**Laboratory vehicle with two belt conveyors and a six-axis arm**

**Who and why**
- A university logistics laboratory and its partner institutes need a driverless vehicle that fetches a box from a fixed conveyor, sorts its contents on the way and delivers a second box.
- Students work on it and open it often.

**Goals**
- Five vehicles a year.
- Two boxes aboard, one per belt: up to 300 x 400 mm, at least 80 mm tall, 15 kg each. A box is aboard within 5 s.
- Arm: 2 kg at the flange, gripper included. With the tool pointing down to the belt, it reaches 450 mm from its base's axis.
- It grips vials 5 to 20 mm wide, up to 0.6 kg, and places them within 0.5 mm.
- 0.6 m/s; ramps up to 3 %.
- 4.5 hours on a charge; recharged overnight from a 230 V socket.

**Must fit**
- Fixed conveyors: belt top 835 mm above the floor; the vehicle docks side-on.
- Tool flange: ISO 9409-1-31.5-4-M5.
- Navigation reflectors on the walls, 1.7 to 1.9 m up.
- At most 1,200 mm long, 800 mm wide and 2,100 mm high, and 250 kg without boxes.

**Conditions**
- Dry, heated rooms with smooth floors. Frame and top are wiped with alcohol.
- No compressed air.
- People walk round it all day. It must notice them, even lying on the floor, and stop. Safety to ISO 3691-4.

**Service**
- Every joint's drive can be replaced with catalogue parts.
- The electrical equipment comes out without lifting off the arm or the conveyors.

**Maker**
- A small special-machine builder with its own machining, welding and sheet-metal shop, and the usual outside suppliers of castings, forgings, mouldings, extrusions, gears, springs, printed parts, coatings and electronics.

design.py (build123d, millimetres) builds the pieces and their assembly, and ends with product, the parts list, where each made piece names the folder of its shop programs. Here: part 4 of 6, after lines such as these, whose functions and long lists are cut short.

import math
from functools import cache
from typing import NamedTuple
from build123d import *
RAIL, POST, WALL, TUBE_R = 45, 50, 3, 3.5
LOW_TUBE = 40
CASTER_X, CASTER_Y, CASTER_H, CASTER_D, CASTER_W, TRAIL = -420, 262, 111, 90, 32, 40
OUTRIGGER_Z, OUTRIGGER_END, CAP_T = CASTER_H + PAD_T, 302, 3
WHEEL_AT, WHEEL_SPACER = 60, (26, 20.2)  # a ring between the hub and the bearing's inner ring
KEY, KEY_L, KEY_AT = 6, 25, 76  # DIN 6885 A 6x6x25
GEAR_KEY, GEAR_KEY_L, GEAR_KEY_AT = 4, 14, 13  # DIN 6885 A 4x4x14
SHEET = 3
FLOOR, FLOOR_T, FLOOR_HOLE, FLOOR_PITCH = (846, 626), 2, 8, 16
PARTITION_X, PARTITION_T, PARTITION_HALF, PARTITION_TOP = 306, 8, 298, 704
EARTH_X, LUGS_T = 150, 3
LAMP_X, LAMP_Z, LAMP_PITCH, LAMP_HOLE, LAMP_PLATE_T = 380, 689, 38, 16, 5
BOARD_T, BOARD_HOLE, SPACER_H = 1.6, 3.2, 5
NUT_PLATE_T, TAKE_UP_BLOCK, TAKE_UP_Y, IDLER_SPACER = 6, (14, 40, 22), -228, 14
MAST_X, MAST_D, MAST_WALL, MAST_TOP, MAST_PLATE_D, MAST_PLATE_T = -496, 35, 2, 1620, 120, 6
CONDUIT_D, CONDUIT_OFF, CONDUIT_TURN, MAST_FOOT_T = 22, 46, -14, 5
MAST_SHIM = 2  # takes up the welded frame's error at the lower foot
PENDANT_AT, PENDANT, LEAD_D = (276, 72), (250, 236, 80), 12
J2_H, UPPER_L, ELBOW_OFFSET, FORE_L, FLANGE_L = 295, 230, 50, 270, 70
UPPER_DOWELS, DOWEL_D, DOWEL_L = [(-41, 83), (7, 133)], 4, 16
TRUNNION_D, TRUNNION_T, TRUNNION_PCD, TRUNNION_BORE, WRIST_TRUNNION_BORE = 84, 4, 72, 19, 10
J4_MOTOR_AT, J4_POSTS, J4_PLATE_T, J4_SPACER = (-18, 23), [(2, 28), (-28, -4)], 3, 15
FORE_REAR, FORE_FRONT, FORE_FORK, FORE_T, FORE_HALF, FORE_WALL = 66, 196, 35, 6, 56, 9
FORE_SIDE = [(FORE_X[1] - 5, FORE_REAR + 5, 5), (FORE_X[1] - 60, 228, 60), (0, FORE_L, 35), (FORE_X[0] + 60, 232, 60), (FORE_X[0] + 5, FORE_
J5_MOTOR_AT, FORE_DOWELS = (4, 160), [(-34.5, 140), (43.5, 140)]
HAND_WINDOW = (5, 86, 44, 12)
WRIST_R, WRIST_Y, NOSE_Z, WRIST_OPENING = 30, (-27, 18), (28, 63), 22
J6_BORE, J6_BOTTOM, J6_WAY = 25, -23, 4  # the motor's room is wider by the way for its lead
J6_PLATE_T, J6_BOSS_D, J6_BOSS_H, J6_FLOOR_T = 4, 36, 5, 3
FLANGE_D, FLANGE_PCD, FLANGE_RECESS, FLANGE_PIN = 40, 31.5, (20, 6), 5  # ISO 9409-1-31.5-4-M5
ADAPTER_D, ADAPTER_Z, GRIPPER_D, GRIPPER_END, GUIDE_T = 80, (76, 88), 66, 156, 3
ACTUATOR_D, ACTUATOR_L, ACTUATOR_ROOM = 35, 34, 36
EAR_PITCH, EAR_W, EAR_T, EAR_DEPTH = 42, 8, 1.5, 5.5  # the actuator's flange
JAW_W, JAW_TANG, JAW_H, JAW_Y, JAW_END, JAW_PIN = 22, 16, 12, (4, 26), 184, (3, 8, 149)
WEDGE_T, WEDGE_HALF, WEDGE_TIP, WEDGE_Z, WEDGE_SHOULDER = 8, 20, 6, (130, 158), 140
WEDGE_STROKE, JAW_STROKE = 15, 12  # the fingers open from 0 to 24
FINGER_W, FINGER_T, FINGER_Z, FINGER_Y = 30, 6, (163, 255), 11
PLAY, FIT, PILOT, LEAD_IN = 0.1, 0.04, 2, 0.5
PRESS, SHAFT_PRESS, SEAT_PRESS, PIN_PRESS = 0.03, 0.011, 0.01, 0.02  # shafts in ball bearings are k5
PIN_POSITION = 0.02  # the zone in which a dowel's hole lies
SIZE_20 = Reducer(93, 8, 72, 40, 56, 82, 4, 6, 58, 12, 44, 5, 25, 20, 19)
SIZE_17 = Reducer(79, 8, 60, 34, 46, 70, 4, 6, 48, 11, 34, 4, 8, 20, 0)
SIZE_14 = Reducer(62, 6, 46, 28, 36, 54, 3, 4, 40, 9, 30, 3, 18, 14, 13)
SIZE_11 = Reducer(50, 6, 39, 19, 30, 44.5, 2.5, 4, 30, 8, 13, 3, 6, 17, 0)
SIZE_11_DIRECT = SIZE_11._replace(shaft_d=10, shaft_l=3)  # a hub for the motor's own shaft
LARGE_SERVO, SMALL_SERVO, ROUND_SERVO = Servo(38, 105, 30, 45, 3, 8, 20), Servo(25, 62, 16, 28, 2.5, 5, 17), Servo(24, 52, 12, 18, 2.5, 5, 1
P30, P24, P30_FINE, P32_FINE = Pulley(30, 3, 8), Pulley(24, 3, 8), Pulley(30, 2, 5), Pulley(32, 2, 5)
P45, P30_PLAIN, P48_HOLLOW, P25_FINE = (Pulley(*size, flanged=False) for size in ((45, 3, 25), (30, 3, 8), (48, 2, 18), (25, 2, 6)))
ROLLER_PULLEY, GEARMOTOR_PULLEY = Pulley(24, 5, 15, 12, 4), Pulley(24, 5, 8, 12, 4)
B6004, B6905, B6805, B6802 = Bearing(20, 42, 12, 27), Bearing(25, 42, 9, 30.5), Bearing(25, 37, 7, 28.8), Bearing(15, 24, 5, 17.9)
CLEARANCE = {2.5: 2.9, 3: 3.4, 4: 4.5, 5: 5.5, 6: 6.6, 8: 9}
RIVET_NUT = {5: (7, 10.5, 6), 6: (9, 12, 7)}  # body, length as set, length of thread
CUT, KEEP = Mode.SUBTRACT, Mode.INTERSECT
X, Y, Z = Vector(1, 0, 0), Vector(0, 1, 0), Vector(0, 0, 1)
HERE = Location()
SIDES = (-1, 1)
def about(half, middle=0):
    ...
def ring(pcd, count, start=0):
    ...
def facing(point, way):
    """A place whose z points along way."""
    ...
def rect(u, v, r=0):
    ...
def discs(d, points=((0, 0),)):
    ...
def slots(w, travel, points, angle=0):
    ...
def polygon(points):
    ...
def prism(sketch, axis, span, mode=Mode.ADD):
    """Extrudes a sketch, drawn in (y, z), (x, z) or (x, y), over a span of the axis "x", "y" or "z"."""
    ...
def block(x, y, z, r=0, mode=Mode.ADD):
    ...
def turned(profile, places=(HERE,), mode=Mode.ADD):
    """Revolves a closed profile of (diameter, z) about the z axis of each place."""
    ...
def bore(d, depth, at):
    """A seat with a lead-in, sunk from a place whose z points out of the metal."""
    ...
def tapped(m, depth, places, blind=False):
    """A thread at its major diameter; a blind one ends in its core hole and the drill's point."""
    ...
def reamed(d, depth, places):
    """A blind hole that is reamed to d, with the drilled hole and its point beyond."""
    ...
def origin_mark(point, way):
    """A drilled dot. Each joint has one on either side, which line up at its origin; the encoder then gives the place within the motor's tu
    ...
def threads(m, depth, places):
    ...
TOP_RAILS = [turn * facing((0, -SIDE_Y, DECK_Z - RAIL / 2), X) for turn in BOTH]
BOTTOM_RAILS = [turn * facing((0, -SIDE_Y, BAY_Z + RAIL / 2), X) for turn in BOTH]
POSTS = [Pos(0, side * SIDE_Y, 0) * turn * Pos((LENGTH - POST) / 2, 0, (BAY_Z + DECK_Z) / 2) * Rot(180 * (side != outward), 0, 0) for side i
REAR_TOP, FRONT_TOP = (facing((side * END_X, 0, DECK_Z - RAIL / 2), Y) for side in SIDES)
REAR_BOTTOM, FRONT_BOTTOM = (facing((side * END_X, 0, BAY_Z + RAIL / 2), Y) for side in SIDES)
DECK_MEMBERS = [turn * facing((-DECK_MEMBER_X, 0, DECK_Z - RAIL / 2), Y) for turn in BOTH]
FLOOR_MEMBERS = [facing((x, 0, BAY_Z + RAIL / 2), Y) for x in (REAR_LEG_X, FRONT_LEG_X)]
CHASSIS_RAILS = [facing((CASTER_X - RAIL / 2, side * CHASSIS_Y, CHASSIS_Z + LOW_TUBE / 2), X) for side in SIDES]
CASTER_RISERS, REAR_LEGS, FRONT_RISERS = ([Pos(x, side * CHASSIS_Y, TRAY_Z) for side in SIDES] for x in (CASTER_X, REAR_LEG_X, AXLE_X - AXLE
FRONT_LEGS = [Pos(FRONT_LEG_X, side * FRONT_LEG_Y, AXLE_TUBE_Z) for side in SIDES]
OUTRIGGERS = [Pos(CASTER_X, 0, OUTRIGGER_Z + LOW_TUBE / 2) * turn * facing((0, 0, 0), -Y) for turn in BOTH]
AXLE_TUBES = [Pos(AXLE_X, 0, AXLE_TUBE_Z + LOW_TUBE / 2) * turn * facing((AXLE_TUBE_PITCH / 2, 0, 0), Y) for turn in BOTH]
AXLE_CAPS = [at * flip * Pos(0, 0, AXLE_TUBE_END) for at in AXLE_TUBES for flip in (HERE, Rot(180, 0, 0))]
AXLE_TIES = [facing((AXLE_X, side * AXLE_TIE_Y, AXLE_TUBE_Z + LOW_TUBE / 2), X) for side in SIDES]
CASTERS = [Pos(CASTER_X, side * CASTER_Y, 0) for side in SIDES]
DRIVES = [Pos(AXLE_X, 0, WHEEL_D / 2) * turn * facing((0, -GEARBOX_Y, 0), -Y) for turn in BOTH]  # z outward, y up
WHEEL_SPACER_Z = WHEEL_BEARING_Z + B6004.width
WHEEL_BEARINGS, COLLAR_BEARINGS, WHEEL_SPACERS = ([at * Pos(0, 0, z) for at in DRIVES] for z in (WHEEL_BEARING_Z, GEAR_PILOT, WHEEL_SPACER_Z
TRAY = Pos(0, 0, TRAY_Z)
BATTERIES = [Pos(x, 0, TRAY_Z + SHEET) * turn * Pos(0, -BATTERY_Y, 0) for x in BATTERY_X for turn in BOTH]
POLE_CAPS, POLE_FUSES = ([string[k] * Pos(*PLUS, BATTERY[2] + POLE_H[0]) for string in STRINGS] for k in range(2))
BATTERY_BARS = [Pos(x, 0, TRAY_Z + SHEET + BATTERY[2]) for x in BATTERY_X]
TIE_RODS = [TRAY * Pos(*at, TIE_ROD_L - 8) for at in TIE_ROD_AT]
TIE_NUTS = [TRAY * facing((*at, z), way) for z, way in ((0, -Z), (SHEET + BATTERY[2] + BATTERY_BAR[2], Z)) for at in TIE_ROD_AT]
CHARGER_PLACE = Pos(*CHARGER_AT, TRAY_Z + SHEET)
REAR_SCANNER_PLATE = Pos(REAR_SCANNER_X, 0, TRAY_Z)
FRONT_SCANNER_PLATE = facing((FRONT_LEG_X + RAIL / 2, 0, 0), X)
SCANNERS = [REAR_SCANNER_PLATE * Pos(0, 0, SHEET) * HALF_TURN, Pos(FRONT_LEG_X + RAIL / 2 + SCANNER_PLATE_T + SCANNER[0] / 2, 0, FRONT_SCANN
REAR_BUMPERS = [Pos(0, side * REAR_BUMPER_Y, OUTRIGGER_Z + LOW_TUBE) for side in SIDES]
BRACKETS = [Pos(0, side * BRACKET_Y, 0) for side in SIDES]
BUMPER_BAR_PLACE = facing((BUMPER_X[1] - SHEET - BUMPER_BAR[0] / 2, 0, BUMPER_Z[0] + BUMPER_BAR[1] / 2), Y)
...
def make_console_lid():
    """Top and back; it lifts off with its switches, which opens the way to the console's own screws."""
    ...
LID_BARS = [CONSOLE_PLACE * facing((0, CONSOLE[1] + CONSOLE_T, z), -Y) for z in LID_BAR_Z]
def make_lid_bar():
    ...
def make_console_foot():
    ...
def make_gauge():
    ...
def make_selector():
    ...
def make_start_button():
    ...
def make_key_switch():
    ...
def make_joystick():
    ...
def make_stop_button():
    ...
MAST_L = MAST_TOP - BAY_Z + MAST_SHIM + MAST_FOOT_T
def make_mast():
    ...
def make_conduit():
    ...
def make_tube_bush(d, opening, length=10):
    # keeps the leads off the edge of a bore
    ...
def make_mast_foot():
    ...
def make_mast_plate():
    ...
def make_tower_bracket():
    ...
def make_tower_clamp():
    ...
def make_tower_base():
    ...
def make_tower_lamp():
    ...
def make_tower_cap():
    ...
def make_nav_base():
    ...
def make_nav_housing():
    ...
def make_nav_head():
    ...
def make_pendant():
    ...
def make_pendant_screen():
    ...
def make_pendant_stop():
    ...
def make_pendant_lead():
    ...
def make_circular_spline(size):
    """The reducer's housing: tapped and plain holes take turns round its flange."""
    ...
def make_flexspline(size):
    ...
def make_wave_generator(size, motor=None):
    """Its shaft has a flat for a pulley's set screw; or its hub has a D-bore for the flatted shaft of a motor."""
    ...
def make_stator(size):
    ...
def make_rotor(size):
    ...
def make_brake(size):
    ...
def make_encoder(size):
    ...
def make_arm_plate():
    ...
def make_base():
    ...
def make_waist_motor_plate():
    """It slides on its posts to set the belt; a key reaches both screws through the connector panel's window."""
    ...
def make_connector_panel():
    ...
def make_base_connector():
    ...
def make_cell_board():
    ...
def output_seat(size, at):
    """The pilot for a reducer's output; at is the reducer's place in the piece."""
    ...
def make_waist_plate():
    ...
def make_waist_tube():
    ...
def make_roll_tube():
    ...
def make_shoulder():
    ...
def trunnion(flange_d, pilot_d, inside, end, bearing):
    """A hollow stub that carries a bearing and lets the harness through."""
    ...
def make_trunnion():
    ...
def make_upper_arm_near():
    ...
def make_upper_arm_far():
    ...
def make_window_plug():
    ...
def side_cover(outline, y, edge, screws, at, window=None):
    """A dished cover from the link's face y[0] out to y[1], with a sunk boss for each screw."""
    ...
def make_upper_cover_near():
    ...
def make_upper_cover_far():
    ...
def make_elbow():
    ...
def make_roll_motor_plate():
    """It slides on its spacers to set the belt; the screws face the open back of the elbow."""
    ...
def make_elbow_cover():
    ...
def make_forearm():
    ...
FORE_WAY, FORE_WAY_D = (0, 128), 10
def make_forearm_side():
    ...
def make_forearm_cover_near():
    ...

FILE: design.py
def make_forearm_cover_far():
    return side_cover(FORE_SIDE, (FORE_FORK + FORE_T, FORE_HALF), 4, FORE_FAR_SCREWS, FORE)


def make_hand_socket():
    _, _, l, w = HAND_WINDOW
    with BuildPart() as socket:
        block(about(30), about(5), (0, 2), 2)
        prism(slots(w - 1, l - w, [(0, 0)]), "z", (0, 12))
        block(about(9), about(3), (7, 12), mode=CUT)
        HAND_SOCKET_SCREWS.clear(socket, HAND_SOCKET)
    return socket.part


WRIST_WEB = FORE_FORK - SIZE_11.length - J5_OUT_SCREWS.grip


def j6_room():
    return slots(J6_BORE, J6_WAY, [(0, -J6_WAY / 2)], 90)


def make_wrist():
    with BuildPart() as wrist:
        prism(discs(2 * WRIST_R) & rect(about(WRIST_R), (-WRIST_R, 0)), "y", WRIST_Y)
        block(about(WRIST_R), WRIST_Y, (0, NOSE_Z[0]))
        prism(discs(2 * WRIST_R), "z", NOSE_Z)
        bore(SIZE_11.flange_d, NOSE_Z[1] - J6_FACE + J6_PLATE_T, Pos(0, 0, NOSE_Z[1]))
        prism(discs(J6_BOSS_D + 1), "z", (J6_MOTOR_Z - 0.5, J6_FACE), CUT)
        prism(j6_room(), "z", (J6_BOTTOM, J6_FACE), CUT)
        bore(WRIST_OPENING, WRIST_WEB - WRIST_Y[0], WRIST.inverse() * WRIST_TRUNNION)
        output_seat(SIZE_11, WRIST.inverse() * J5_OUT)
        J5_OUT_SCREWS.clear(wrist, WRIST)
        for screws in (WRIST_TRUNNION_SCREWS, J6_UNIT_SCREWS):
            screws.tap(wrist, WRIST)
        for y, z in ((WRIST_Y[1] - 6, 0), (0, NOSE_Z[1] - 7)):
            origin_mark((-WRIST_R, y, z), -X)
    return wrist.part


def make_flange_motor_plate():
    """Centres the J6 motor on its reducer; the three go into the wrist, and come out, as one cartridge."""
    d, under, floor, pilot = SIZE_11.flange_d - FIT, J6_FACE - J6_PLATE_T, J6_MOTOR_Z + J6_FLOOR_T, SIZE_11.pilot_d
    with BuildPart() as plate:
        turned([(ROUND_SERVO.pilot_d + 0.02, J6_MOTOR_Z), (J6_BOSS_D - 1, J6_MOTOR_Z), (J6_BOSS_D, J6_MOTOR_Z + 0.5), (J6_BOSS_D, under), (d - 1, under), (d, under + 0.5), (d, J6_FACE - 0.3), (d - 0.6, J6_FACE),
                (pilot + 1, J6_FACE), (pilot, J6_FACE - 0.5), (pilot, floor), (ROUND_SERVO.pilot_d + 0.02, floor)])
        prism(discs(CLEARANCE[SIZE_11.m], ring(SIZE_11.pcd, 4, 45)), "z", (under, J6_FACE), CUT)
        J6_MOTOR_SCREWS.clear(plate, WRIST)
    return plate.part


def make_wrist_trunnion():
    with BuildPart() as part:
        trunnion(48, WRIST_OPENING, WRIST_TRUNNION_BORE, WRIST_TRUNNION_END, B6802)
        WRIST_TRUNNION_SCREWS.clear(part, WRIST_TRUNNION)
    return part.part


@cache
def make_shaft_seal():
    with BuildPart() as seal:
        turned([(SIZE_11.flange_d, 0), (SIZE_11.flange_d, 5), (FLANGE_D + 1, 5), (FLANGE_D - 0.6, 1.5), (FLANGE_D + 2, 0), (FLANGE_D + 3, 0), (FLANGE_D + 3, 3.5), (SIZE_11.flange_d - 3, 3.5), (SIZE_11.flange_d - 3, 0)])
    return seal.part


FLANGE_PIN_AT, FLANGE_BORE = Pos(FLANGE_PCD / 2, 0, FLANGE_L), 4.5


def make_tool_flange():
    back = J6_FACE + SIZE_11.length - PILOT
    with BuildPart() as flange:
        turned([(0, back), (FLANGE_D - 1, back), (FLANGE_D, back + 0.5), (FLANGE_D, FLANGE_L - 0.5), (FLANGE_D - 1, FLANGE_L), (0, FLANGE_L)])
        bore(*FLANGE_RECESS, Pos(0, 0, FLANGE_L))
        output_seat(SIZE_11, Pos(0, 0, J6_FACE))
        prism(discs(FLANGE_BORE), "z", (back, FLANGE_L), CUT)
        reamed(FLANGE_PIN, 6, [FLANGE_PIN_AT])
        J6_OUT_SCREWS.clear(flange, WRIST, 3)
        ADAPTER_SCREWS.tap(flange, WRIST)
    return flange.part


# ================================================================ gripper
JAW_Z, JAW_SLOT_END = GRIPPER_END - JAW_H, JAW_Y[1] - 6
WEDGE_SLOPE = JAW_STROKE / WEDGE_STROKE
JAW_RANGE = (-JAW_Y[0], JAW_STROKE - JAW_Y[0])  # from where the jaws stand: shut, and wide open
WEDGE_RANGE = tuple(y / WEDGE_SLOPE for y in JAW_RANGE)
ACTUATOR_Z = about(ACTUATOR_L / 2, ADAPTER_Z[1] + ACTUATOR_ROOM / 2)


def make_adapter():
    (low, high), spigot = ADAPTER_Z, FLANGE_RECESS[0] - FIT
    with BuildPart() as adapter:
        turned([(0, FLANGE_L - 4), (spigot - 1, FLANGE_L - 4), (spigot, FLANGE_L - 3.5), (spigot, FLANGE_L), (60, FLANGE_L), (60, low), (ADAPTER_D - 2, low), (ADAPTER_D, low + 1), (ADAPTER_D, high + 1), (ADAPTER_D - 2, high + PILOT), (0, high + PILOT)])
        bore(GRIPPER_D, PILOT, Pos(0, 0, high + PILOT))
        prism(discs(FLANGE_PIN - PIN_PRESS, [tuple(FLANGE_PIN_AT.position)[:2]]), "z", (FLANGE_L, high), CUT)
        ADAPTER_SCREWS.clear(adapter, WRIST, 8)
        GRIPPER_SCREWS.tap(adapter, WRIST)
        origin_mark((-WRIST_R, 0, (FLANGE_L + low) / 2), -X)
    return adapter.part


def make_gripper_body():
    top, d, (pin_d, pin_y, pin_z) = ADAPTER_Z[1], GRIPPER_D - FIT, JAW_PIN
    with BuildPart() as body:
        turned([(0, top), (d - 1, top), (d, top + 0.5), (d, GRIPPER_END - 0.5), (d - 1, GRIPPER_END), (0, GRIPPER_END)])
        bore(ACTUATOR_D + PLAY, ACTUATOR_ROOM, facing((0, 0, top), -Z))
        prism(slots(EAR_W + 2, EAR_PITCH, [(0, 0)]), "z", (top, top + EAR_DEPTH), CUT)
        block(about(JAW_W / 2 + FIT), about(GRIPPER_D), (JAW_Z - FIT, GRIPPER_END), mode=CUT)
        prism(slots(WEDGE_T + 2 * PLAY, 2 * WEDGE_HALF, [(0, 0)], 90), "z", (top, GRIPPER_END), CUT)
        prism(discs(pin_d + 0.4, [(side * pin_y, pin_z) for side in SIDES]), "x", (-GRIPPER_D, 0), CUT)
        tapped(8, GRIPPER_D / 2, [GRIPPER_INLET])
        GRIPPER_SCREWS.clear(body, WRIST, GRIPPER_END - top - GRIPPER_SCREWS.grip)
        for screws in (GUIDE_SCREWS, ACTUATOR_SCREWS):
            screws.tap(body, WRIST)
    return body.part


def make_actuator():
    flange = ADAPTER_Z[1] + EAR_DEPTH
    with BuildPart() as case:
        prism(discs(ACTUATOR_D), "z", ACTUATOR_Z)
        prism(slots(EAR_W, EAR_PITCH, [(0, 0)]), "z", (flange - EAR_T, flange))
        prism(discs(5.1), "z", (ACTUATOR_Z[0] + 4, ACTUATOR_Z[1]), CUT)
        ACTUATOR_SCREWS.clear(case, WRIST)
    return case.part


def make_actuator_rod():
    back = ACTUATOR_Z[0] + 4 - WEDGE_RANGE[0]
    with BuildPart() as rod:
        turned([(0, back), (5, back), (5, WEDGE_Z[0]), (3, WEDGE_Z[0]), (3, WEDGE_Z[0] + 6), (0, WEDGE_Z[0] + 6)])
    return rod.part


def make_gland():
    with BuildPart() as gland:
        turned([(0, -6), (8, -6), (8, 0), (9.5, 0), (9.5, 8), (7, 10), (0, 10)])
        prism(polygon(ring(12, 6)), "z", (0, 3))
        prism(discs(4.6), "z", (-6, 10), CUT)
    return gland.part


def make_wedge():
    (pin_d, pin_y, pin_z), (low, high) = JAW_PIN, WEDGE_Z
    middle, angle = (pin_y + sum(JAW_RANGE) / 2, pin_z - sum(WEDGE_RANGE) / 2), math.degrees(math.atan(WEDGE_SLOPE))
    outline = polygon([(side * y, z) for side in SIDES for y, z in [(WEDGE_HALF, low), (WEDGE_HALF, WEDGE_SHOULDER), (WEDGE_TIP, high)][::side]])
    with BuildPart() as wedge:
        prism(outline, "x", about(WEDGE_T / 2))
        fillet(wedge.edges().filter_by(Axis.X), 1)
        for side in SIDES:
            prism(slots(pin_d + 0.06, math.hypot(WEDGE_STROKE, JAW_STROKE), [(side * middle[0], middle[1])], 90 + side * angle), "x", about(WEDGE_T / 2), CUT)
        tapped(3, 7, [facing((0, 0, low), -Z)], blind=True)
    return wedge.part


@cache
def make_jaw():
    """It slides in the body's hard anodised way. Way, guide, pin and wedge are greased at assembly with lithium grease, NLGI 2 with MoS2."""
    pin_d, pin_y, pin_z = JAW_PIN
    with BuildPart() as jaw:
        block(about(JAW_W / 2), JAW_Y, (JAW_Z, GRIPPER_END - FIT))
        block(about(JAW_TANG / 2), (JAW_Y[0], FINGER_Y), (JAW_Z, JAW_END))
        prism(slots(WEDGE_T + 4 * PLAY, 2 * (WEDGE_Z[1] + 3.5 - JAW_Z), [(0, JAW_Z)], 90), "y", (0, JAW_SLOT_END), CUT)
        prism(discs(pin_d - PIN_PRESS, [(pin_y, pin_z)]), "x", about(JAW_W / 2), CUT)
        FINGER_SCREWS.tap(jaw, JAWS[0], FINGER_Y - JAW_Y[0])
    return jaw.part


def make_jaw_guide():
    with BuildPart() as guide:
        prism(discs(GRIPPER_D - 1) - rect(about(JAW_TANG / 2 + 0.5), about(WEDGE_HALF + 2), 1), "z", (GRIPPER_END, GRIPPER_END + GUIDE_T))
        GUIDE_SCREWS.clear(guide, WRIST)
    return guide.part


@cache
def make_finger():
    with BuildPart() as finger:
        block(about(FINGER_W / 2), (FINGER_Y, FINGER_Y + FINGER_T), FINGER_Z)
        block(about(FINGER_W / 2), (JAW_Y[0], FINGER_Y), (JAW_END + 1, FINGER_Z[1]))
        FINGER_SCREWS.clear(finger, JAWS[0])
        tapped(4, FINGER_Y + FINGER_T - JAW_Y[0], [facing((-4, FINGER_Y + FINGER_T, z), Y) for z in (214, 244)])  # for exchangeable pads
    return finger.part


# ================================================================ places of the small parts
OUTRIGGER_CAPS = [at * Pos(0, 0, OUTRIGGER_END) for at in OUTRIGGERS]
CASTER_WHEELS = [at * facing((TRAIL, 0, CASTER_D / 2), Y) for at in CASTERS]
KEYS, GEAR_KEYS = ([at * part for at in DRIVES] for part in (KEY_PLACE, GEAR_KEY_PLACE))
CARRIER_SPACERS, LAMP_SPACERS, EARTH_LUGS = CARRIER_SCREWS.below(LOW_TUBE - WALL), LAMP_SCREWS.below(RAIL), EARTH_SCREWS.below(LUGS_T)
IDLER_SPACERS, MAST_SHIMS = INNER_IDLER_SCREWS.below(IDLER_SPACER), MAST_LOW_SCREWS.below(MAST_LOW_SCREWS.grip)
# The screws that have rivet nuts, with the copies whose walls take them, in the screws' order.
RIVETED = [
    (REAR_PLATE_SCREWS, "Chassis rail", (1, 2)), (FRONT_PLATE_SCREWS, "Front leg", (1, 2)), (REAR_BUMPER_SCREWS, "Outrigger", (1, 1, 2, 2)), (BRACKET_SCREWS, "Front axle tube", [1] * 4),
    (RAIL_SCREWS, "Deck member", (1, 1, 2, 2)), (PLATE_SCREWS, "Deck member", (1, 1, 2, 2)), (CRADLE_SCREWS, "Near top rail", [1] * 4), (CONSOLE_SCREWS, "Near top rail", (1, 1)),
    (MAST_TOP_SCREWS, "Rear top rail", (1, 1)), (MAST_LOW_SCREWS, "Rear bottom rail", (1, 1)), (EARTH_SCREWS, "Far top rail", [1]), (GUARD_SCREWS, "Far top rail", (1, 1)),
    (SKIRT_SCREWS, "Front bottom rail", [1] * 3), (FLOOR_SCREWS, "Bottom rail", (1, 2, 1, 2)), (CASE_SCREWS, "Deck member", (1, 1, 2, 2)), (BED_SCREWS, "Bed", [1] * 6 + [2] * 6)]
RIVET_NUTS = {m: [(at, f"{name}-{k}") for screws, name, copies in RIVETED if screws.m == m for at, k in zip(screws.below(screws.grip), copies)] for m in RIVET_NUT}
RIVET_NUTS[5] += zip(STAY_TOP_SCREWS.below(SHEET), ("Near top rail-1", "Far top rail-1"))
M5_RIVET_NUTS, M6_RIVET_NUTS = ([at for at, _ in RIVET_NUTS[m]] for m in RIVET_NUT)
DISPLAYS = [CHARGER_PLACE * at for at in CHARGER_DISPLAYS]
FUSE_BOARD_SPACERS, CELL_BOARD_SPACERS = (screws.below(screws.grip) for screws in (FUSE_BOARD_SCREWS, CELL_BOARD_SCREWS))
FLOOR_GROMMETS, PARTITION_GROMMETS = [FLOOR_PLACE * Pos(*at) for at in FLOOR_WAYS], [PARTITION * Pos(*at) for at in PARTITION_WAYS]
LAMPS = [at * Pos(0, 0, LAMP_PLATE_T) for at in LAMP_PLATES]
INSERT_SET_SCREWS = [at * INSERT_SET_SCREW for at in FLANGE_BEARINGS]
LOCK_NUTS = TAKE_UP_SCREWS.below(TAKE_UP_SCREWS.grip)
CONVEYOR_SET_SCREWS = [on_flat(*pair) for stage in BELT_STAGES for pair in (stage[:2], stage[2:])]
ARM_SET_SCREWS = [on_flat(*pair) for pair in ARM_PULLEYS]
PENDANT_STOP = PENDANT_PLACE * Pos(42, 80, PENDANT[2])
TRUNNION_BEARINGS = [at * Pos(0, 0, TRUNNION_END - B6805.width) for at in TRUNNIONS]
WRIST_BEARING = WRIST_TRUNNION * Pos(0, 0, WRIST_TRUNNION_END - B6802.width)
WRIST_BUSH = WRIST_TRUNNION * facing((0, 0, WRIST_TRUNNION_END), -Z)
DOWELS = [UPPER * facing(at, Y) for at in at_y(UPPER_DOWELS, -DOWEL_L / 2)] + [FORE * facing(at, Y) for at in at_y(FORE_DOWELS, -FORE_FORK - FORE_T)]
FORE_GROMMET = FORE * facing((FORE_WAY[0], -FORE_FORK, FORE_WAY[1]), -Y)
TUBE_ENDS = [at * Pos(0, 0, MAST_TOP - MAST_L) for at in (MAST, CONDUIT)]
J4_SPACERS = [J4_PLATE * Pos(*at, J4_PLATE_T) for at in J4_POSTS]
JAW_PINS = [at * facing((-10, *JAW_PIN[1:]), X) for at in JAWS]


if __name__ == "__main__":
    assembly = Compound(children=[
        TOP_RAILS[0] * make_near_top_rail(),  # Near top rail-1
        TOP_RAILS[1] * make_far_top_rail(),  # Far top rail-1
        *[at * make_bottom_rail() for at in BOTTOM_RAILS],  # Bottom rail
        *[at * make_post() for at in POSTS],  # Post
        REAR_TOP * make_rear_top_rail(),  # Rear top rail-1
        FRONT_TOP * make_front_top_rail(),  # Front top rail-1
        REAR_BOTTOM * make_rear_bottom_rail(),  # Rear bottom rail-1
        FRONT_BOTTOM * make_front_bottom_rail(),  # Front bottom rail-1
        *[at * make_deck_member() for at in DECK_MEMBERS],  # Deck member
        *[at * make_floor_member() for at in FLOOR_MEMBERS],  # Floor member
        *[at * make_chassis_rail() for at in CHASSIS_RAILS],  # Chassis rail
        *[at * make_caster_riser() for at in CASTER_RISERS],  # Caster riser
        *[at * make_rear_leg() for at in REAR_LEGS],  # Rear leg
        *[at * make_front_riser() for at in FRONT_RISERS],  # Front riser
        *[at * make_front_leg() for at in FRONT_LEGS],  # Front leg
        *[at * make_outrigger() for at in OUTRIGGERS],  # Outrigger
        *[at * make_outrigger_cap() for at in OUTRIGGER_CAPS],  # Outrigger cap
        AXLE_TUBES[0] * make_front_axle_tube(),  # Front axle tube-1
        AXLE_TUBES[1] * make_rear_axle_tube(),  # Rear axle tube-1
        *[at * make_axle_cap() for at in AXLE_CAPS],  # Axle cap
        *[at * make_axle_tie() for at in AXLE_TIES],  # Axle tie
        *[at * make_caster_pad() for at in CASTERS],  # Caster pad
        TRAY * make_tray(),  # Tray-1
        *[at * make_rivet_nut(5) for at in M5_RIVET_NUTS],  # M5 rivet nut
        *[at * make_rivet_nut(6) for at in M6_RIVET_NUTS],  # M6 rivet nut
        *[at * make_caster_plate() for at in CASTERS],  # Caster plate
        *[at * make_caster_fork() for at in CASTERS],  # Caster fork
        *[at * make_caster_wheel() for at in CASTER_WHEELS],  # Caster wheel
        *[at * screw(CASTER_SCREWS) for at in CASTER_SCREWS],  # Caster screw
        *[at * make_wheel_carrier() for at in DRIVES],  # Wheel carrier
        *[at * screw(CARRIER_SCREWS) for at in CARRIER_SCREWS],  # Carrier screw
        *[at * make_sleeve(10, 6.4, LOW_TUBE - WALL) for at in CARRIER_SPACERS],  # Carrier spacer
        *[at * make_outer_ring(B6004) for at in WHEEL_BEARINGS],  # Wheel bearing outer
        *[at * make_inner_ring(B6004) for at in WHEEL_BEARINGS],  # Wheel bearing inner
        *[at * make_outer_ring(B6905) for at in COLLAR_BEARINGS],  # Collar bearing outer
        *[at * make_inner_ring(B6905) for at in COLLAR_BEARINGS],  # Collar bearing inner
        *[at * make_bearing_sleeve() for at in DRIVES],  # Bearing sleeve
        *[at * make_gearbox() for at in DRIVES],  # Travel gearbox
        *[at * make_travel_motor() for at in DRIVES],  # Travel motor
        *[at * make_gearbox_shaft() for at in DRIVES],  # Gearbox shaft
        *[at * screw(GEARBOX_SCREWS) for at in GEARBOX_SCREWS],  # Gearbox screw
        *[at * make_axle() for at in DRIVES],  # Axle
        *[at * make_key(KEY, KEY_L) for at in KEYS],  # Wheel key
        *[at * make_key(GEAR_KEY, GEAR_KEY_L) for at in GEAR_KEYS],  # Gearbox key
        *[at * make_sleeve(*WHEEL_SPACER, WHEEL_AT - WHEEL_SPACER_Z) for at in WHEEL_SPACERS],  # Wheel spacer
        *[at * make_wheel_centre() for at in DRIVES],  # Wheel centre
        *[at * make_tyre() for at in DRIVES],  # Tyre
        *[at * make_wheel_washer() for at in DRIVES],  # Wheel washer
        *[at * screw(WHEEL_SCREWS) for at in WHEEL_SCREWS],  # Wheel screw
        *[at * make_battery() for at in BATTERIES],  # Battery
        *[at * make_battery_lid() for at in BATTERIES],  # Battery lid
        *[at * make_pole_fuse() for at in POLE_FUSES],  # Pole fuse
        *[at * make_pole_cap() for at in POLE_CAPS],  # Pole cap
        *[at * make_battery_bar() for at in BATTERY_BARS],  # Battery bar
        *[at * make_tie_rod() for at in TIE_RODS],  # Tie rod
        *[at * make_nut() for at in TIE_NUTS],  # Tie nut
        CHARGER_PLACE * make_charger(),  # Charger-1
        DISPLAYS[1] * make_display(),  # Volt display-1
        DISPLAYS[0] * make_display(),  # Current display-1
        *[at * screw(CHARGER_SCREWS) for at in CHARGER_SCREWS],  # Charger screw
        *[at * make_safety_scanner() for at in SCANNERS],  # Safety scanner
        REAR_SCANNER_PLATE * make_rear_scanner_plate(),  # Rear scanner plate-1
        FRONT_SCANNER_PLATE * make_front_scanner_plate(),  # Front scanner plate-1
        *[at * screw(SCANNER_FOOT_SCREWS) for at in SCANNER_FOOT_SCREWS],  # Scanner foot screw
        *[at * screw(SCANNER_BACK_SCREWS) for at in SCANNER_BACK_SCREWS],  # Scanner back screw
        *[at * screw(REAR_PLATE_SCREWS) for at in REAR_PLATE_SCREWS],  # Rear plate screw
        *[at * screw(FRONT_PLATE_SCREWS) for at in FRONT_PLATE_SCREWS],  # Front plate screw
        *[at * make_rear_bumper() for at in REAR_BUMPERS],  # Rear bumper
        *[at * screw(REAR_BUMPER_SCREWS) for at in REAR_BUMPER_SCREWS],  # Rear bumper screw
        *[at * make_bumper_bracket() for at in BRACKETS],  # Bumper bracket
        *[at * screw(BRACKET_SCREWS) for at in BRACKET_SCREWS],  # Bracket screw
        HERE * make_front_bumper(),  # Front bumper-1
        *[at * screw(BUMPER_SCREWS) for at in BUMPER_SCREWS],  # Bumper screw
        BUMPER_BAR_PLACE * make_bumper_bar(),  # Bumper bar-1
        *[at * screw(BAR_SCREWS) for at in BAR_SCREWS],  # Bar screw
        HERE * make_skirt(),  # Skirt-1
        *[at * screw(SKIRT_SCREWS) for at in SKIRT_SCREWS],  # Skirt screw
        FLOOR_PLACE * make_bay_floor(),  # Bay floor-1
        *[at * screw(FLOOR_SCREWS) for at in FLOOR_SCREWS],  # Floor screw
        PARTITION * make_partition(),  # Partition-1
        *[at * screw(PARTITION_SCREWS) for at in PARTITION_SCREWS],  # Partition screw
        *[at * make_partition_stay() for at in STAYS],  # Partition stay
        *[at * screw(STAY_SCREWS) for at in STAY_SCREWS],  # Stay screw
        *[at * screw(STAY_TOP_SCREWS) for at in STAY_TOP_SCREWS],  # Stay top screw
        *[at * screw(EARTH_SCREWS) for at in EARTH_SCREWS],  # Earth screw
        *[at * make_sleeve(12, 6.4, LUGS_T) for at in EARTH_LUGS],  # Earth lugs
        *[at * make_grommet(FLOOR_WAY_D, FLOOR_T) for at in FLOOR_GROMMETS],  # Floor grommet

        *[at * make_grommet(FLOOR_WAY_D, PARTITION_T) for at in PARTITION_GROMMETS],  # Partition grommet
        STANDS["controller"] * make_controller(),  # Controller-1
        STANDS["computer"] * make_computer(),  # Computer-1
        STANDS["small supply"] * make_small_supply(),  # Small supply-1
        STANDS["large supply"] * make_large_supply(),  # Large supply-1
        STANDS["radio"] * make_radio(),  # Radio-1
        STANDS["switch"] * make_network_switch(),  # Network switch-1
        STANDS["short duct"] * make_short_duct(),  # Short duct-1
        STANDS["long duct"] * make_long_duct(),  # Long duct-1
        *[at * screw(UNIT_SCREWS) for at in UNIT_SCREWS],  # Unit screw
        INVERTER_PLACE * make_inverter(),  # Inverter-1
        INVERTER_PLACE * make_mains_plug(),  # Mains plug-1
        *[at * screw(INVERTER_SCREWS) for at in INVERTER_SCREWS],  # Inverter screw
        *[at * make_din_rail() for at in DIN_RAILS],  # DIN rail
        *[at * screw(DIN_SCREWS) for at in DIN_SCREWS],  # DIN rail screw
        *[at * make_module("plc") for at in ON_RAIL["plc"]],  # PLC
        *[at * make_module("safety relay") for at in ON_RAIL["safety relay"]],  # Safety relay
        *[at * make_module("contactor") for at in ON_RAIL["contactor"]],  # Contactor
        *[at * make_module("breakers") for at in ON_RAIL["breakers"]],  # Breakers
        *[at * make_module("terminals") for at in ON_RAIL["terminals"]],  # Terminals
        *[at * make_module("drive") for at in ON_RAIL["drive"]],  # Motor drive
        ON_RAIL["fuse"][0] * make_module("fuse"),  # Main fuse-1
        ON_RAIL["fuse"][1] * make_module("fuse"),  # Inverter fuse-1
        *[at * make_module("isolator") for at in ON_RAIL["isolator"]],  # Isolator
        FUSE_BOARD_PLACE * make_fuse_board(),  # Fuse board-1
        *[at * make_sleeve(6, 3.2, SPACER_H) for at in FUSE_BOARD_SPACERS],  # Fuse board spacer
        *[at * screw(FUSE_BOARD_SCREWS) for at in FUSE_BOARD_SCREWS],  # Fuse board screw
        *[at * make_motor_rail() for at in MOTOR_RAILS],  # Motor rail
        *[at * screw(RAIL_SCREWS) for at in RAIL_SCREWS],  # Rail screw
        HERE * make_cradle(),  # Cradle-1
        *[at * screw(CRADLE_SCREWS) for at in CRADLE_SCREWS],  # Cradle screw
        *[at * make_lamp_plate() for at in LAMP_PLATES],  # Lamp plate
        *[at * screw(LAMP_SCREWS) for at in LAMP_SCREWS],  # Lamp screw
        *[at * make_sleeve(9, 5.3, RAIL - WALL) for at in LAMP_SPACERS],  # Lamp spacer
        *[at * make_lamp() for at in LAMPS],  # Lamp
        *[at * make_side_plate() for at in SIDE_PLATES],  # Side plate
        *[at * screw(DECK_SCREWS) for at in DECK_SCREWS],  # Deck screw
        *[at * make_bed() for at in BEDS],  # Bed
        *[at * screw(BED_SCREWS) for at in BED_SCREWS],  # Bed screw
        *[at * make_roller_tube() for at in ROLLERS],  # Roller tube
        *[at * make_roller_end() for at in ROLLER_ENDS],  # Roller end
        *[at * make_roller_drive_end() for at in ROLLERS[1::2]],  # Roller drive end
        *[at * make_conveyor_belt() for at in BEDS],  # Conveyor belt
        *[at * make_bearing_housing() for at in FLANGE_BEARINGS],  # Bearing housing
        *[at * make_bearing_insert() for at in FLANGE_BEARINGS],  # Bearing insert
        *[at * make_set_screw(4) for at in INSERT_SET_SCREWS],  # Insert set screw
        *[at * make_nut_plate() for at in IDLER_BEARINGS],  # Nut plate
        *[at * screw(IDLER_SCREWS) for at in IDLER_SCREWS],  # Idler screw
        *[at * screw(INNER_IDLER_SCREWS) for at in INNER_IDLER_SCREWS],  # Inner idler screw
        *[at * make_sleeve(10, 6.4, IDLER_SPACER) for at in IDLER_SPACERS],  # Idler spacer
        *[at * screw(DRIVEN_SCREWS) for at in DRIVEN_SCREWS],  # Housing screw
        *[at * make_take_up_block() for at in TAKE_UP_BLOCKS],  # Take-up block
        *[at * screw(BLOCK_SCREWS) for at in BLOCK_SCREWS],  # Block screw
        *[at * screw(TAKE_UP_SCREWS) for at in TAKE_UP_SCREWS],  # Take-up screw
        *[at * make_nut() for at in LOCK_NUTS],  # Lock nut
        *[at * make_sensor_hood() for at in SENSOR_HOODS],  # Sensor hood
        *[at * screw(HOOD_SCREWS) for at in HOOD_SCREWS],  # Hood screw
        *[at * make_light_barrier() for at in SENSOR_HOODS],  # Light barrier
        *[at * screw(EYE_FIXINGS) for at in EYE_FIXINGS],  # Barrier screw
        *[at * make_reflector_post() for at in REFLECTOR_POSTS],  # Reflector post
        *[at * screw(POST_SCREWS) for at in POST_SCREWS],  # Post screw
        *[at * make_reflector() for at in REFLECTOR_POSTS],  # Reflector
        *[at * make_motor_bracket() for at in MOTOR_BRACKETS],  # Motor bracket
        *[at * make_slot_nut() for at in SLOT_NUTS],  # Slot nut
        *[at * screw(SLOT_SCREWS) for at in SLOT_SCREWS],  # Slot screw
        *[at * make_belt_gearmotor() for at in BELT_MOTORS],  # Belt gearmotor
        *[at * make_belt_gearmotor_shaft() for at in BELT_MOTORS],  # Belt gearmotor shaft
        *[at * screw(GEARMOTOR_SCREWS) for at in GEARMOTOR_SCREWS],  # Gearmotor screw
        *[at * make_pulley(ROLLER_PULLEY) for at in ROLLER_PULLEYS],  # Roller pulley
        *[at * make_pulley(GEARMOTOR_PULLEY) for at in GEARMOTOR_PULLEYS],  # Gearmotor pulley
        *[at * make_set_screw(4) for at in CONVEYOR_SET_SCREWS],  # Conveyor set screw
        ROLLER_PULLEYS[0] * make_toothed_belt(*BELT_STAGES[0]),  # Rear drive belt-1
        ROLLER_PULLEYS[1] * make_toothed_belt(*BELT_STAGES[1]),  # Front drive belt-1
        HERE * make_drive_guard(),  # Drive guard-1
        *[at * screw(GUARD_SCREWS) for at in GUARD_SCREWS],  # Guard screw
        *[at * make_belt_case() for at in BELT_CASES],  # Belt case
        *[at * screw(CASE_SCREWS) for at in CASE_SCREWS],  # Case screw
        CONSOLE_PLACE * make_console_shell(),  # Console shell-1
        CONSOLE_PLACE * make_console_lid(),  # Console lid-1
        CONSOLE_PLACE * make_console_foot(),  # Console foot-1
        *[at * screw(CONSOLE_SCREWS) for at in CONSOLE_SCREWS],  # Console screw
        *[at * make_lid_bar() for at in LID_BARS],  # Lid bar
        *[at * screw(LID_SCREWS) for at in LID_SCREWS],  # Lid screw
        GAUGE * make_gauge(),  # Gauge-1
        SELECTOR * make_selector(),  # Selector-1
        START_BUTTON * make_start_button(),  # Start button-1
        KEY_SWITCH * make_key_switch(),  # Key switch-1
        JOYSTICK * make_joystick(),  # Joystick-1
        STOP_BUTTON * make_stop_button(),  # Stop button-1
        MAST * make_mast(),  # Mast-1
        CONDUIT * make_conduit(),  # Conduit-1
        TUBE_ENDS[0] * make_tube_bush(MAST_D, 19),  # Mast bush-1
        TUBE_ENDS[1] * make_tube_bush(CONDUIT_D, 14),  # Conduit bush-1
        *[at * make_mast_foot() for at in MAST_FEET],  # Mast foot
        MAST_PLATE * make_mast_plate(),  # Mast plate-1
        *[at * screw(MAST_TOP_SCREWS) for at in MAST_TOP_SCREWS],  # Mast top screw
        *[at * screw(MAST_LOW_SCREWS) for at in MAST_LOW_SCREWS],  # Mast low screw
        *[at * make_sleeve(16, 6.4, MAST_SHIM) for at in MAST_SHIMS],  # Mast shim
        NAV * make_nav_base(),  # Navigation scanner base-1
        NAV * make_nav_housing(),  # Navigation scanner housing-1
        NAV * make_nav_head(),  # Navigation scanner head-1
        *[at * screw(NAV_SCREWS) for at in NAV_SCREWS],  # Navigation scanner screw
        CLAMP * make_tower_bracket(),  # Tower bracket-1
        CLAMP * make_tower_clamp(),  # Tower clamp-1
        *[at * screw(CLAMP_SCREWS) for at in CLAMP_SCREWS],  # Clamp screw
        TOWER * make_tower_base(),  # Tower base-1
        TOWER_LAMPS[0] * make_tower_lamp(),  # Green module-1
        TOWER_LAMPS[1] * make_tower_lamp(),  # Amber module-1
        TOWER_LAMPS[2] * make_tower_lamp(),  # Red module-1
        TOWER_LAMPS[3] * make_tower_cap(),  # Tower cap-1
        *[at * screw(TOWER_SCREWS) for at in TOWER_SCREWS],  # Tower screw
        PENDANT_PLACE * make_pendant(),  # Pendant-1
        PENDANT_PLACE * make_pendant_screen(),  # Pendant screen-1
        PENDANT_STOP * make_pendant_stop(),  # Pendant stop-1
        PENDANT_PLACE * make_pendant_lead(),  # Pendant lead-1
        ARM_PLATE_PLACE * make_arm_plate(),  # Arm plate-1
        *[at * screw(PLATE_SCREWS) for at in PLATE_SCREWS],  # Plate screw
        BASE * make_base(),  # Base-1
        *[at * screw(FOOT_SCREWS) for at in FOOT_SCREWS],  # Foot screw
        PANEL_PLACE * make_connector_panel(),  # Connector panel-1
        *[at * screw(PANEL_SCREWS) for at in PANEL_SCREWS],  # Panel screw
        *[at * make_base_connector() for at in BASE_SOCKETS],  # Base connector
        CELL_BOARD_PLACE * make_cell_board(),  # Cell board-1
        *[at * make_sleeve(6, 3.2, SPACER_H) for at in CELL_BOARD_SPACERS],  # Cell board spacer
        *[at * screw(CELL_BOARD_SCREWS) for at in CELL_BOARD_SCREWS],  # Cell board screw
        *[at * make_circular_spline(SIZE_20) for at in [J1_UNIT, J2_UNIT]],  # Size 20 circular spline
        *[at * make_flexspline(SIZE_20) for at in [J1_OUT, J2_OUT]],  # Size 20 flexspline
        *[at * make_wave_generator(SIZE_20) for at in [J1_UNIT, J2_UNIT]],  # Size 20 wave generator
        J3_UNIT * make_circular_spline(SIZE_17),  # Size 17 circular spline-1
        J3_OUT * make_flexspline(SIZE_17),  # Size 17 flexspline-1
        J3_UNIT * make_wave_generator(SIZE_17),  # Size 17 wave generator-1
        J4_UNIT * make_circular_spline(SIZE_14),  # Size 14 circular spline-1
        J4_UNIT * make_flexspline(SIZE_14),  # Size 14 flexspline-1
        J4_UNIT * make_wave_generator(SIZE_14),  # Size 14 wave generator-1
        J5_UNIT * make_circular_spline(SIZE_11),  # Size 11 circular spline-1
        J5_OUT * make_flexspline(SIZE_11),  # Size 11 flexspline-1
        J5_UNIT * make_wave_generator(SIZE_11),  # Size 11 wave generator-1
        J6_UNIT * make_circular_spline(SIZE_11_DIRECT),  # J6 circular spline-1
        J6_UNIT * make_flexspline(SIZE_11_DIRECT),  # J6 flexspline-1
        J6_UNIT * make_wave_generator(SIZE_11_DIRECT, ROUND_SERVO),  # J6 wave generator-1
        *[at * make_stator(LARGE_SERVO) for at in LARGE_MOTORS],  # Large stator
        *[at * make_rotor(LARGE_SERVO) for at in LARGE_MOTORS],  # Large rotor
        *[at * make_brake(LARGE_SERVO) for at in LARGE_MOTORS],  # Large brake
        *[at * make_encoder(LARGE_SERVO) for at in LARGE_MOTORS],  # Large encoder
        *[at * make_stator(SMALL_SERVO) for at in SMALL_MOTORS],  # Small stator
        *[at * make_rotor(SMALL_SERVO) for at in SMALL_MOTORS],  # Small rotor
        *[at * make_brake(SMALL_SERVO) for at in SMALL_MOTORS],  # Small brake
        *[at * make_encoder(SMALL_SERVO) for at in SMALL_MOTORS],  # Small encoder
        STAGES[0][1] * make_pulley(P45),  # J1 pulley-1
        STAGES[0][3] * make_pulley(P30),  # J1 pinion-1
        STAGES[0][1] * make_toothed_belt(*STAGES[0]),  # J1 belt-1
        STAGES[1][1] * make_pulley(P45),  # J2 pulley-1
        STAGES[1][3] * make_pulley(P24),  # J2 pinion-1
        STAGES[1][1] * make_toothed_belt(*STAGES[1]),  # J2 belt-1
        STAGES[2][1] * make_pulley(P30_PLAIN),  # J3 pulley-1
        STAGES[2][3] * make_pulley(P24),  # J3 pinion-1
        STAGES[2][1] * make_toothed_belt(*STAGES[2]),  # J3 belt-1
        STAGES[3][1] * make_pulley(P48_HOLLOW),  # J4 pulley-1
        STAGES[3][3] * make_pulley(P30_FINE),  # J4 pinion-1
        STAGES[3][1] * make_toothed_belt(*STAGES[3]),  # J4 belt-1
        STAGES[4][1] * make_pulley(P25_FINE),  # J5 pulley-1
        STAGES[4][3] * make_pulley(P32_FINE),  # J5 pinion-1
        STAGES[4][1] * make_toothed_belt(*STAGES[4]),  # J5 belt-1
        *[at * make_set_screw(3) for at in ARM_SET_SCREWS],  # Pulley set screw
        J1_MOTOR * make_waist_motor_plate(),  # Waist motor plate-1
        *[at * screw(J1_PLATE_SCREWS) for at in J1_PLATE_SCREWS],  # J1 plate screw
        *[at * screw(J1_MOTOR_SCREWS) for at in J1_MOTOR_SCREWS],  # J1 motor screw
        *[at * screw(J1_UNIT_SCREWS) for at in J1_UNIT_SCREWS],  # J1 unit screw
        *[at * screw(SIZE_20_OUT_SCREWS) for at in SIZE_20_OUT_SCREWS],  # Size 20 output screw
        WAIST * make_waist_plate(),  # Waist plate-1
        WAIST * make_waist_tube(),  # Waist tube-1
        SHOULDER * make_shoulder(),  # Shoulder-1
        *[at * screw(SKIRT_FIXINGS) for at in SKIRT_FIXINGS],  # Shoulder screw
        *[at * make_trunnion() for at in TRUNNIONS],  # Trunnion
        *[at * screw(TRUNNION_SCREWS) for at in TRUNNION_SCREWS],  # Trunnion screw
        *[at * make_outer_ring(B6805) for at in TRUNNION_BEARINGS],  # Trunnion bearing outer
        *[at * make_inner_ring(B6805) for at in TRUNNION_BEARINGS],  # Trunnion bearing inner
        UPPER * make_upper_arm_near(),  # Upper arm near-1
        UPPER * make_upper_arm_far(),  # Upper arm far-1
        UPPER * make_window_plug(),  # Window plug-1
        *[at * screw(HALF_SCREWS) for at in HALF_SCREWS],  # Upper arm screw
        *[at * make_dowel(DOWEL_D, DOWEL_L) for at in DOWELS],  # Dowel
        *[at * screw(J2_UNIT_SCREWS) for at in J2_UNIT_SCREWS],  # J2 unit screw
        *[at * screw(J3_UNIT_SCREWS) for at in J3_UNIT_SCREWS],  # J3 unit screw
        *[at * screw(ARM_MOTOR_SCREWS) for at in ARM_MOTOR_SCREWS],  # Arm motor screw
        UPPER * make_upper_cover_near(),  # Upper cover near-1
        UPPER * make_upper_cover_far(),  # Upper cover far-1
        *[at * screw(NEAR_COVER_SCREWS) for at in NEAR_COVER_SCREWS],  # Near cover screw
        *[at * screw(FAR_COVER_SCREWS) for at in FAR_COVER_SCREWS],  # Far cover screw
        ELBOW * make_elbow(),  # Elbow-1
        *[at * screw(J3_OUT_SCREWS) for at in J3_OUT_SCREWS],  # J3 output screw
        *[at * screw(J4_UNIT_SCREWS) for at in J4_UNIT_SCREWS],  # J4 unit screw
        J4_PLATE * make_roll_motor_plate(),  # Roll motor plate-1
        *[at * make_sleeve(6, 3.2, J4_SPACER) for at in J4_SPACERS],  # Roll motor spacer
        *[at * screw(J4_PLATE_SCREWS) for at in J4_PLATE_SCREWS],  # J4 plate screw
        *[at * screw(J4_MOTOR_SCREWS) for at in J4_MOTOR_SCREWS],  # J4 motor screw
        ELBOW * make_elbow_cover(),  # Elbow cover-1
        *[at * screw(ELBOW_COVER_SCREWS) for at in ELBOW_COVER_SCREWS],  # Elbow cover screw
        FORE * make_forearm(),  # Forearm-1
        FORE * make_roll_tube(),  # Roll tube-1
        FORE * make_forearm_side(),  # Forearm side-1
        FORE_GROMMET * make_grommet(FORE_WAY_D, FORE_T, 2),  # Forearm grommet-1
        *[at * screw(J4_OUT_SCREWS) for at in J4_OUT_SCREWS],  # J4 output screw
        *[at * screw(FORE_SIDE_SCREWS) for at in FORE_SIDE_SCREWS],  # Forearm side screw
        *[at * screw(J5_UNIT_SCREWS) for at in J5_UNIT_SCREWS],  # J5 unit screw
        *[at * screw(J5_MOTOR_SCREWS) for at in J5_MOTOR_SCREWS],  # J5 motor screw
        HAND_SOCKET * make_hand_socket(),  # Hand socket-1
        *[at * screw(HAND_SOCKET_SCREWS) for at in HAND_SOCKET_SCREWS],  # Hand socket screw
        FORE * make_forearm_cover_near(),  # Forearm cover near-1
        FORE * make_forearm_cover_far(),  # Forearm cover far-1
        *[at * screw(FORE_NEAR_SCREWS) for at in FORE_NEAR_SCREWS],  # Forearm near screw
        *[at * screw(FORE_FAR_SCREWS) for at in FORE_FAR_SCREWS],  # Forearm far screw
        WRIST * make_wrist(),  # Wrist-1
        *[at * screw(J5_OUT_SCREWS) for at in J5_OUT_SCREWS],  # J5 output screw
        WRIST_TRUNNION * make_wrist_trunnion(),  # Wrist trunnion-1
        *[at * screw(WRIST_TRUNNION_SCREWS) for at in WRIST_TRUNNION_SCREWS],  # Wrist trunnion screw
        WRIST_BUSH * make_tube_bush(WRIST_TRUNNION_BORE + 2 * MAST_WALL, 6, WRIST_TRUNNION_END + PILOT),  # Wrist bush-1
        WRIST_BEARING * make_outer_ring(B6802),  # Wrist bearing outer-1
        WRIST_BEARING * make_inner_ring(B6802),  # Wrist bearing inner-1
        J6_MOTOR * make_stator(ROUND_SERVO),  # J6 stator-1
        J6_MOTOR * make_rotor(ROUND_SERVO),  # J6 rotor-1
        J6_MOTOR * make_brake(ROUND_SERVO),  # J6 brake-1
        J6_MOTOR * make_encoder(ROUND_SERVO),  # J6 encoder-1
        WRIST * make_flange_motor_plate(),  # Flange motor plate-1
        *[at * screw(J6_MOTOR_SCREWS) for at in J6_MOTOR_SCREWS],  # J6 motor screw
        *[at * screw(J6_UNIT_SCREWS) for at in J6_UNIT_SCREWS],  # J6 unit screw
        WRIST * Pos(0, 0, NOSE_Z[1] - 5) * make_shaft_seal(),  # Shaft seal-1
        WRIST * make_tool_flange(),  # Tool flange-1
        *[at * screw(J6_OUT_SCREWS) for at in J6_OUT_SCREWS],  # J6 output screw

        WRIST * FLANGE_PIN_AT * Pos(0, 0, -6) * make_dowel(FLANGE_PIN, 12),  # Flange pin-1
        WRIST * make_adapter(),  # Adapter-1
        *[at * screw(ADAPTER_SCREWS) for at in ADAPTER_SCREWS],  # Adapter screw
        WRIST * make_gripper_body(),  # Gripper body-1
        *[at * screw(GRIPPER_SCREWS) for at in GRIPPER_SCREWS],  # Gripper screw
        WRIST * make_actuator(),  # Actuator-1
        WRIST * make_actuator_rod(),  # Actuator rod-1
        *[at * screw(ACTUATOR_SCREWS) for at in ACTUATOR_SCREWS],  # Actuator screw
        WRIST * GRIPPER_INLET * make_gland(),  # Gland-1
        WRIST * make_wedge(),  # Wedge-1
        *[at * make_jaw() for at in JAWS],  # Jaw
        *[at * make_dowel(JAW_PIN[0], 20) for at in JAW_PINS],  # Jaw pin
        WRIST * make_jaw_guide(),  # Jaw guide-1
        *[at * screw(GUIDE_SCREWS) for at in GUIDE_SCREWS],  # Guide screw
        *[at * make_finger() for at in JAWS],  # Finger
        *[at * screw(FINGER_SCREWS) for at in FINGER_SCREWS],  # Finger screw
    ])

    # ============================================================ product
    STAINLESS, ALUMINIUM, SHEET_ALUMINIUM, WHITE = "stainless steel 304", "aluminium 6061-T6", "aluminium 5052-H32", "#d3d4d2 paint"
    CASTER = "swivel caster 90 with polyamide wheel, plate 100 x 84"
    WHEEL = "drive wheel 140 x 40, polyurethane tread, bore 20 with keyway"
    TRAVEL_DRIVE = "geared DC motor 30 V 100 W, planetary gearbox 1:25, with brake and encoder"
    THIN_BEARING = "sealed ball bearing 6905, 25 x 42 x 9"
    BELT_DRIVE = "geared DC motor 24 V 30 W, planetary gearbox 1:50"
    FLANGE_UNIT = "two-bolt flange bearing unit, bore 15"
    CELLS = "lithium iron phosphate battery 12.8 V 40 Ah, 40 A, with built-in protection, for two in series and two strings"
    CHARGING = "battery charger 230 V to 24 V 20 A, for lithium iron phosphate with 29.2 V at the end of charge, with two displays"
    INVERTING = "sine inverter 24 V to 230 V 1000 W, with remote input, socket and plug"
    NAVIGATOR = "navigation laser scanner SICK NAV350, 24 V 36 W"
    SIGNAL_TOWER = "signal tower 70, three LED modules, 24 V 3 W"
    TEACHING = "teach pendant Mitsubishi R56TB, 24 V 6 W"
    UNIT_20, UNIT_17, UNIT_14, UNIT_11 = (f"strain wave reducer unit, size {size}, {ratio}:1, with crossed-roller bearing" for size, ratio in ((20, 100), (17, 100), (14, 50), (11, 100)))
    DIRECT_UNIT = "strain wave reducer unit, size 11, 50:1, with crossed-roller bearing and a hub for a D-shaft of 5"
    SERVO_100 = "AC servo motor 100 W, 0.32 N m, with brake and absolute encoder"
    SERVO_30 = "AC servo motor 30 W, 0.1 N m, with brake and absolute encoder"
    SERVO_20 = "housed AC servo motor 22 W, 0.07 N m, with two ball bearings, brake and absolute encoder"
    LINEAR = "linear stepper actuator 35 with built-in driver, 24 V 4.6 W, 160 N, stroke 16, self-locking lead screw"

    def every(name, last, first=1):
        return [f"{name}-{k}" for k in range(first, last + 1)]

    def made(folder, material, finish):
        return {"folder": folder, "material": material, "finish": finish}

    def unit_threads(name):
        return threads(4, UNIT_SCREWS.depth, [facing((side * FLOOR_UNITS[name][2][0] / 2, side * FLOOR_UNITS[name][2][1] / 2, 0), -Z) for side in SIDES])

    def pulley_thread(size):
        return threads(size.m, size.r - size.bore / 2, [set_screw_hole(size)])

    def rivet_thread(m):
        _, length, thread = RIVET_NUT[m]
        return threads(m, thread, [Pos(0, 0, thread - length)])

    def point(at, x=0, y=0, z=0):
        return [round(v, 4) for v in (at * Pos(x, y, z)).position]

    def way(at, v=Z):
        return [round(c, 7) for c in (at * Pos(v)).position - at.position]

    def put(copies, toward=None, travel=60, **more):
        """A step of the order; toward: the side that the copies come from."""
        step = {"put": [copies] if isinstance(copies, str) else copies, **more}
        return step if toward is None else {**step, "from": list(toward), "travel": travel}

    def screwed(name, screws, last=None, first=1, travel=None):
        """The steps that drive these screws, one for each direction."""
        steps = {}
        for k in range(first, (last or len(screws)) + 1):
            steps.setdefault(tuple(way(screws[k - 1])), []).append(f"{name}-{k}")
        return [put(copies, toward, travel or screws.length + 3) for toward, copies in steps.items()]

    RIVETS = [(f"M{m} rivet nut-{k}", at, wall) for m, nuts in RIVET_NUTS.items() for k, (at, wall) in enumerate(nuts, 1)]

    def riveted(takes):
        """The steps that set the rivet nuts in the copies for which takes is true, one for each direction; those between the deck members come down from above."""
        steps = {}
        for nut, at, wall in RIVETS:
            if takes(wall):
                between = wall.startswith("Deck") and not way(at)[2]
                steps.setdefault((tuple(way(at)), between), []).append(nut)
        return [put(nuts, path=[list(Vector(toward) * 15), [0, 0, 80]]) if between else put(nuts, toward, 15) for (toward, between), nuts in steps.items()]

    def slipped_in(name, screws, middle):
        """Upright screws under an overhang come in from the side."""
        sides = [(seat.position - middle.position).project_to_plane(Plane.XY).normalized() * 80 for seat in screws]
        return [put(f"{name}-{k}", path=[[0, 0, screws.length + 3], list(side)]) for k, side in enumerate(sides, 1)]

    def located(*rounds):
        """Round features, as (diameter, a point on the axis), that are held to their places within PIN_POSITION."""
        return {"features": [{"at": list(at), "d": d, "position": PIN_POSITION} for d, at in rounds]}

    def group(name, *steps):
        return {"group": name, "steps": list(steps)}

    def hinge(name, on, moves, at, axis=Z, span=None, pose=0):
        joint = {"name": name, "type": "hinge", "on": on, "moves": moves, "at": point(at), "axis": way(at, axis)}
        return {**joint, "range": [v - pose for v in span]} if span else joint

    def slide(name, moves, axis, span):
        return {"name": name, "type": "slide", "on": "tool", "moves": moves, "at": point(WRIST, z=JAW_PIN[2]), "axis": way(WRIST, axis), "range": list(span)}

    def reducer(size, k):
        return [f"Size {size} {part}-{k}" for part in ("circular spline", "flexspline", "wave generator")]

    def servo(size, k):
        return [f"{size} {part}-{k}" for part in ("stator", "rotor", "brake", "encoder")]

    def pulley_steps(joint, part):
        """A pulley slides on its shaft, and its set screw goes in."""
        k = 2 * joint - (part == "pulley")
        return [put(f"J{joint} {part}-1", way(ARM_PULLEYS[k - 1][1], -Z if part == "pulley" else Z), 12), *screwed("Pulley set screw", ARM_SET_SCREWS, k, k, 18)]

    def travel_drive(k):
        out, inward = way(DRIVES[k - 1]), way(DRIVES[k - 1], -Z)
        return [
            group(f"axle {k}", put(f"Axle-{k}"), put([f"Wheel bearing outer-{k}", f"Wheel bearing inner-{k}"], out), put(f"Bearing sleeve-{k}", inward), put([f"Collar bearing outer-{k}", f"Collar bearing inner-{k}"], inward)),
            group(f"gearmotor {k}", put([f"Travel gearbox-{k}", f"Travel motor-{k}", f"Gearbox shaft-{k}"]), put(f"Gearbox key-{k}", Z, 10)),
            group(f"drive {k}", put(f"Wheel carrier-{k}"), put(f"@axle {k}", inward, 100), put(f"@gearmotor {k}", inward, 30), *screwed("Gearbox screw", GEARBOX_SCREWS, 4 * k, 4 * k - 3)),
            put(f"@drive {k}", out, 320), put(every("Carrier spacer", 4 * k, 4 * k - 3), Z, 40), *screwed("Carrier screw", CARRIER_SCREWS, 4 * k, 4 * k - 3),
            put(f"Wheel spacer-{k}", out), put(f"Wheel key-{k}", Z, 10), put([f"Wheel centre-{k}", f"Tyre-{k}"], out), put(f"Wheel washer-{k}", out), *screwed("Wheel screw", WHEEL_SCREWS, k, k)]
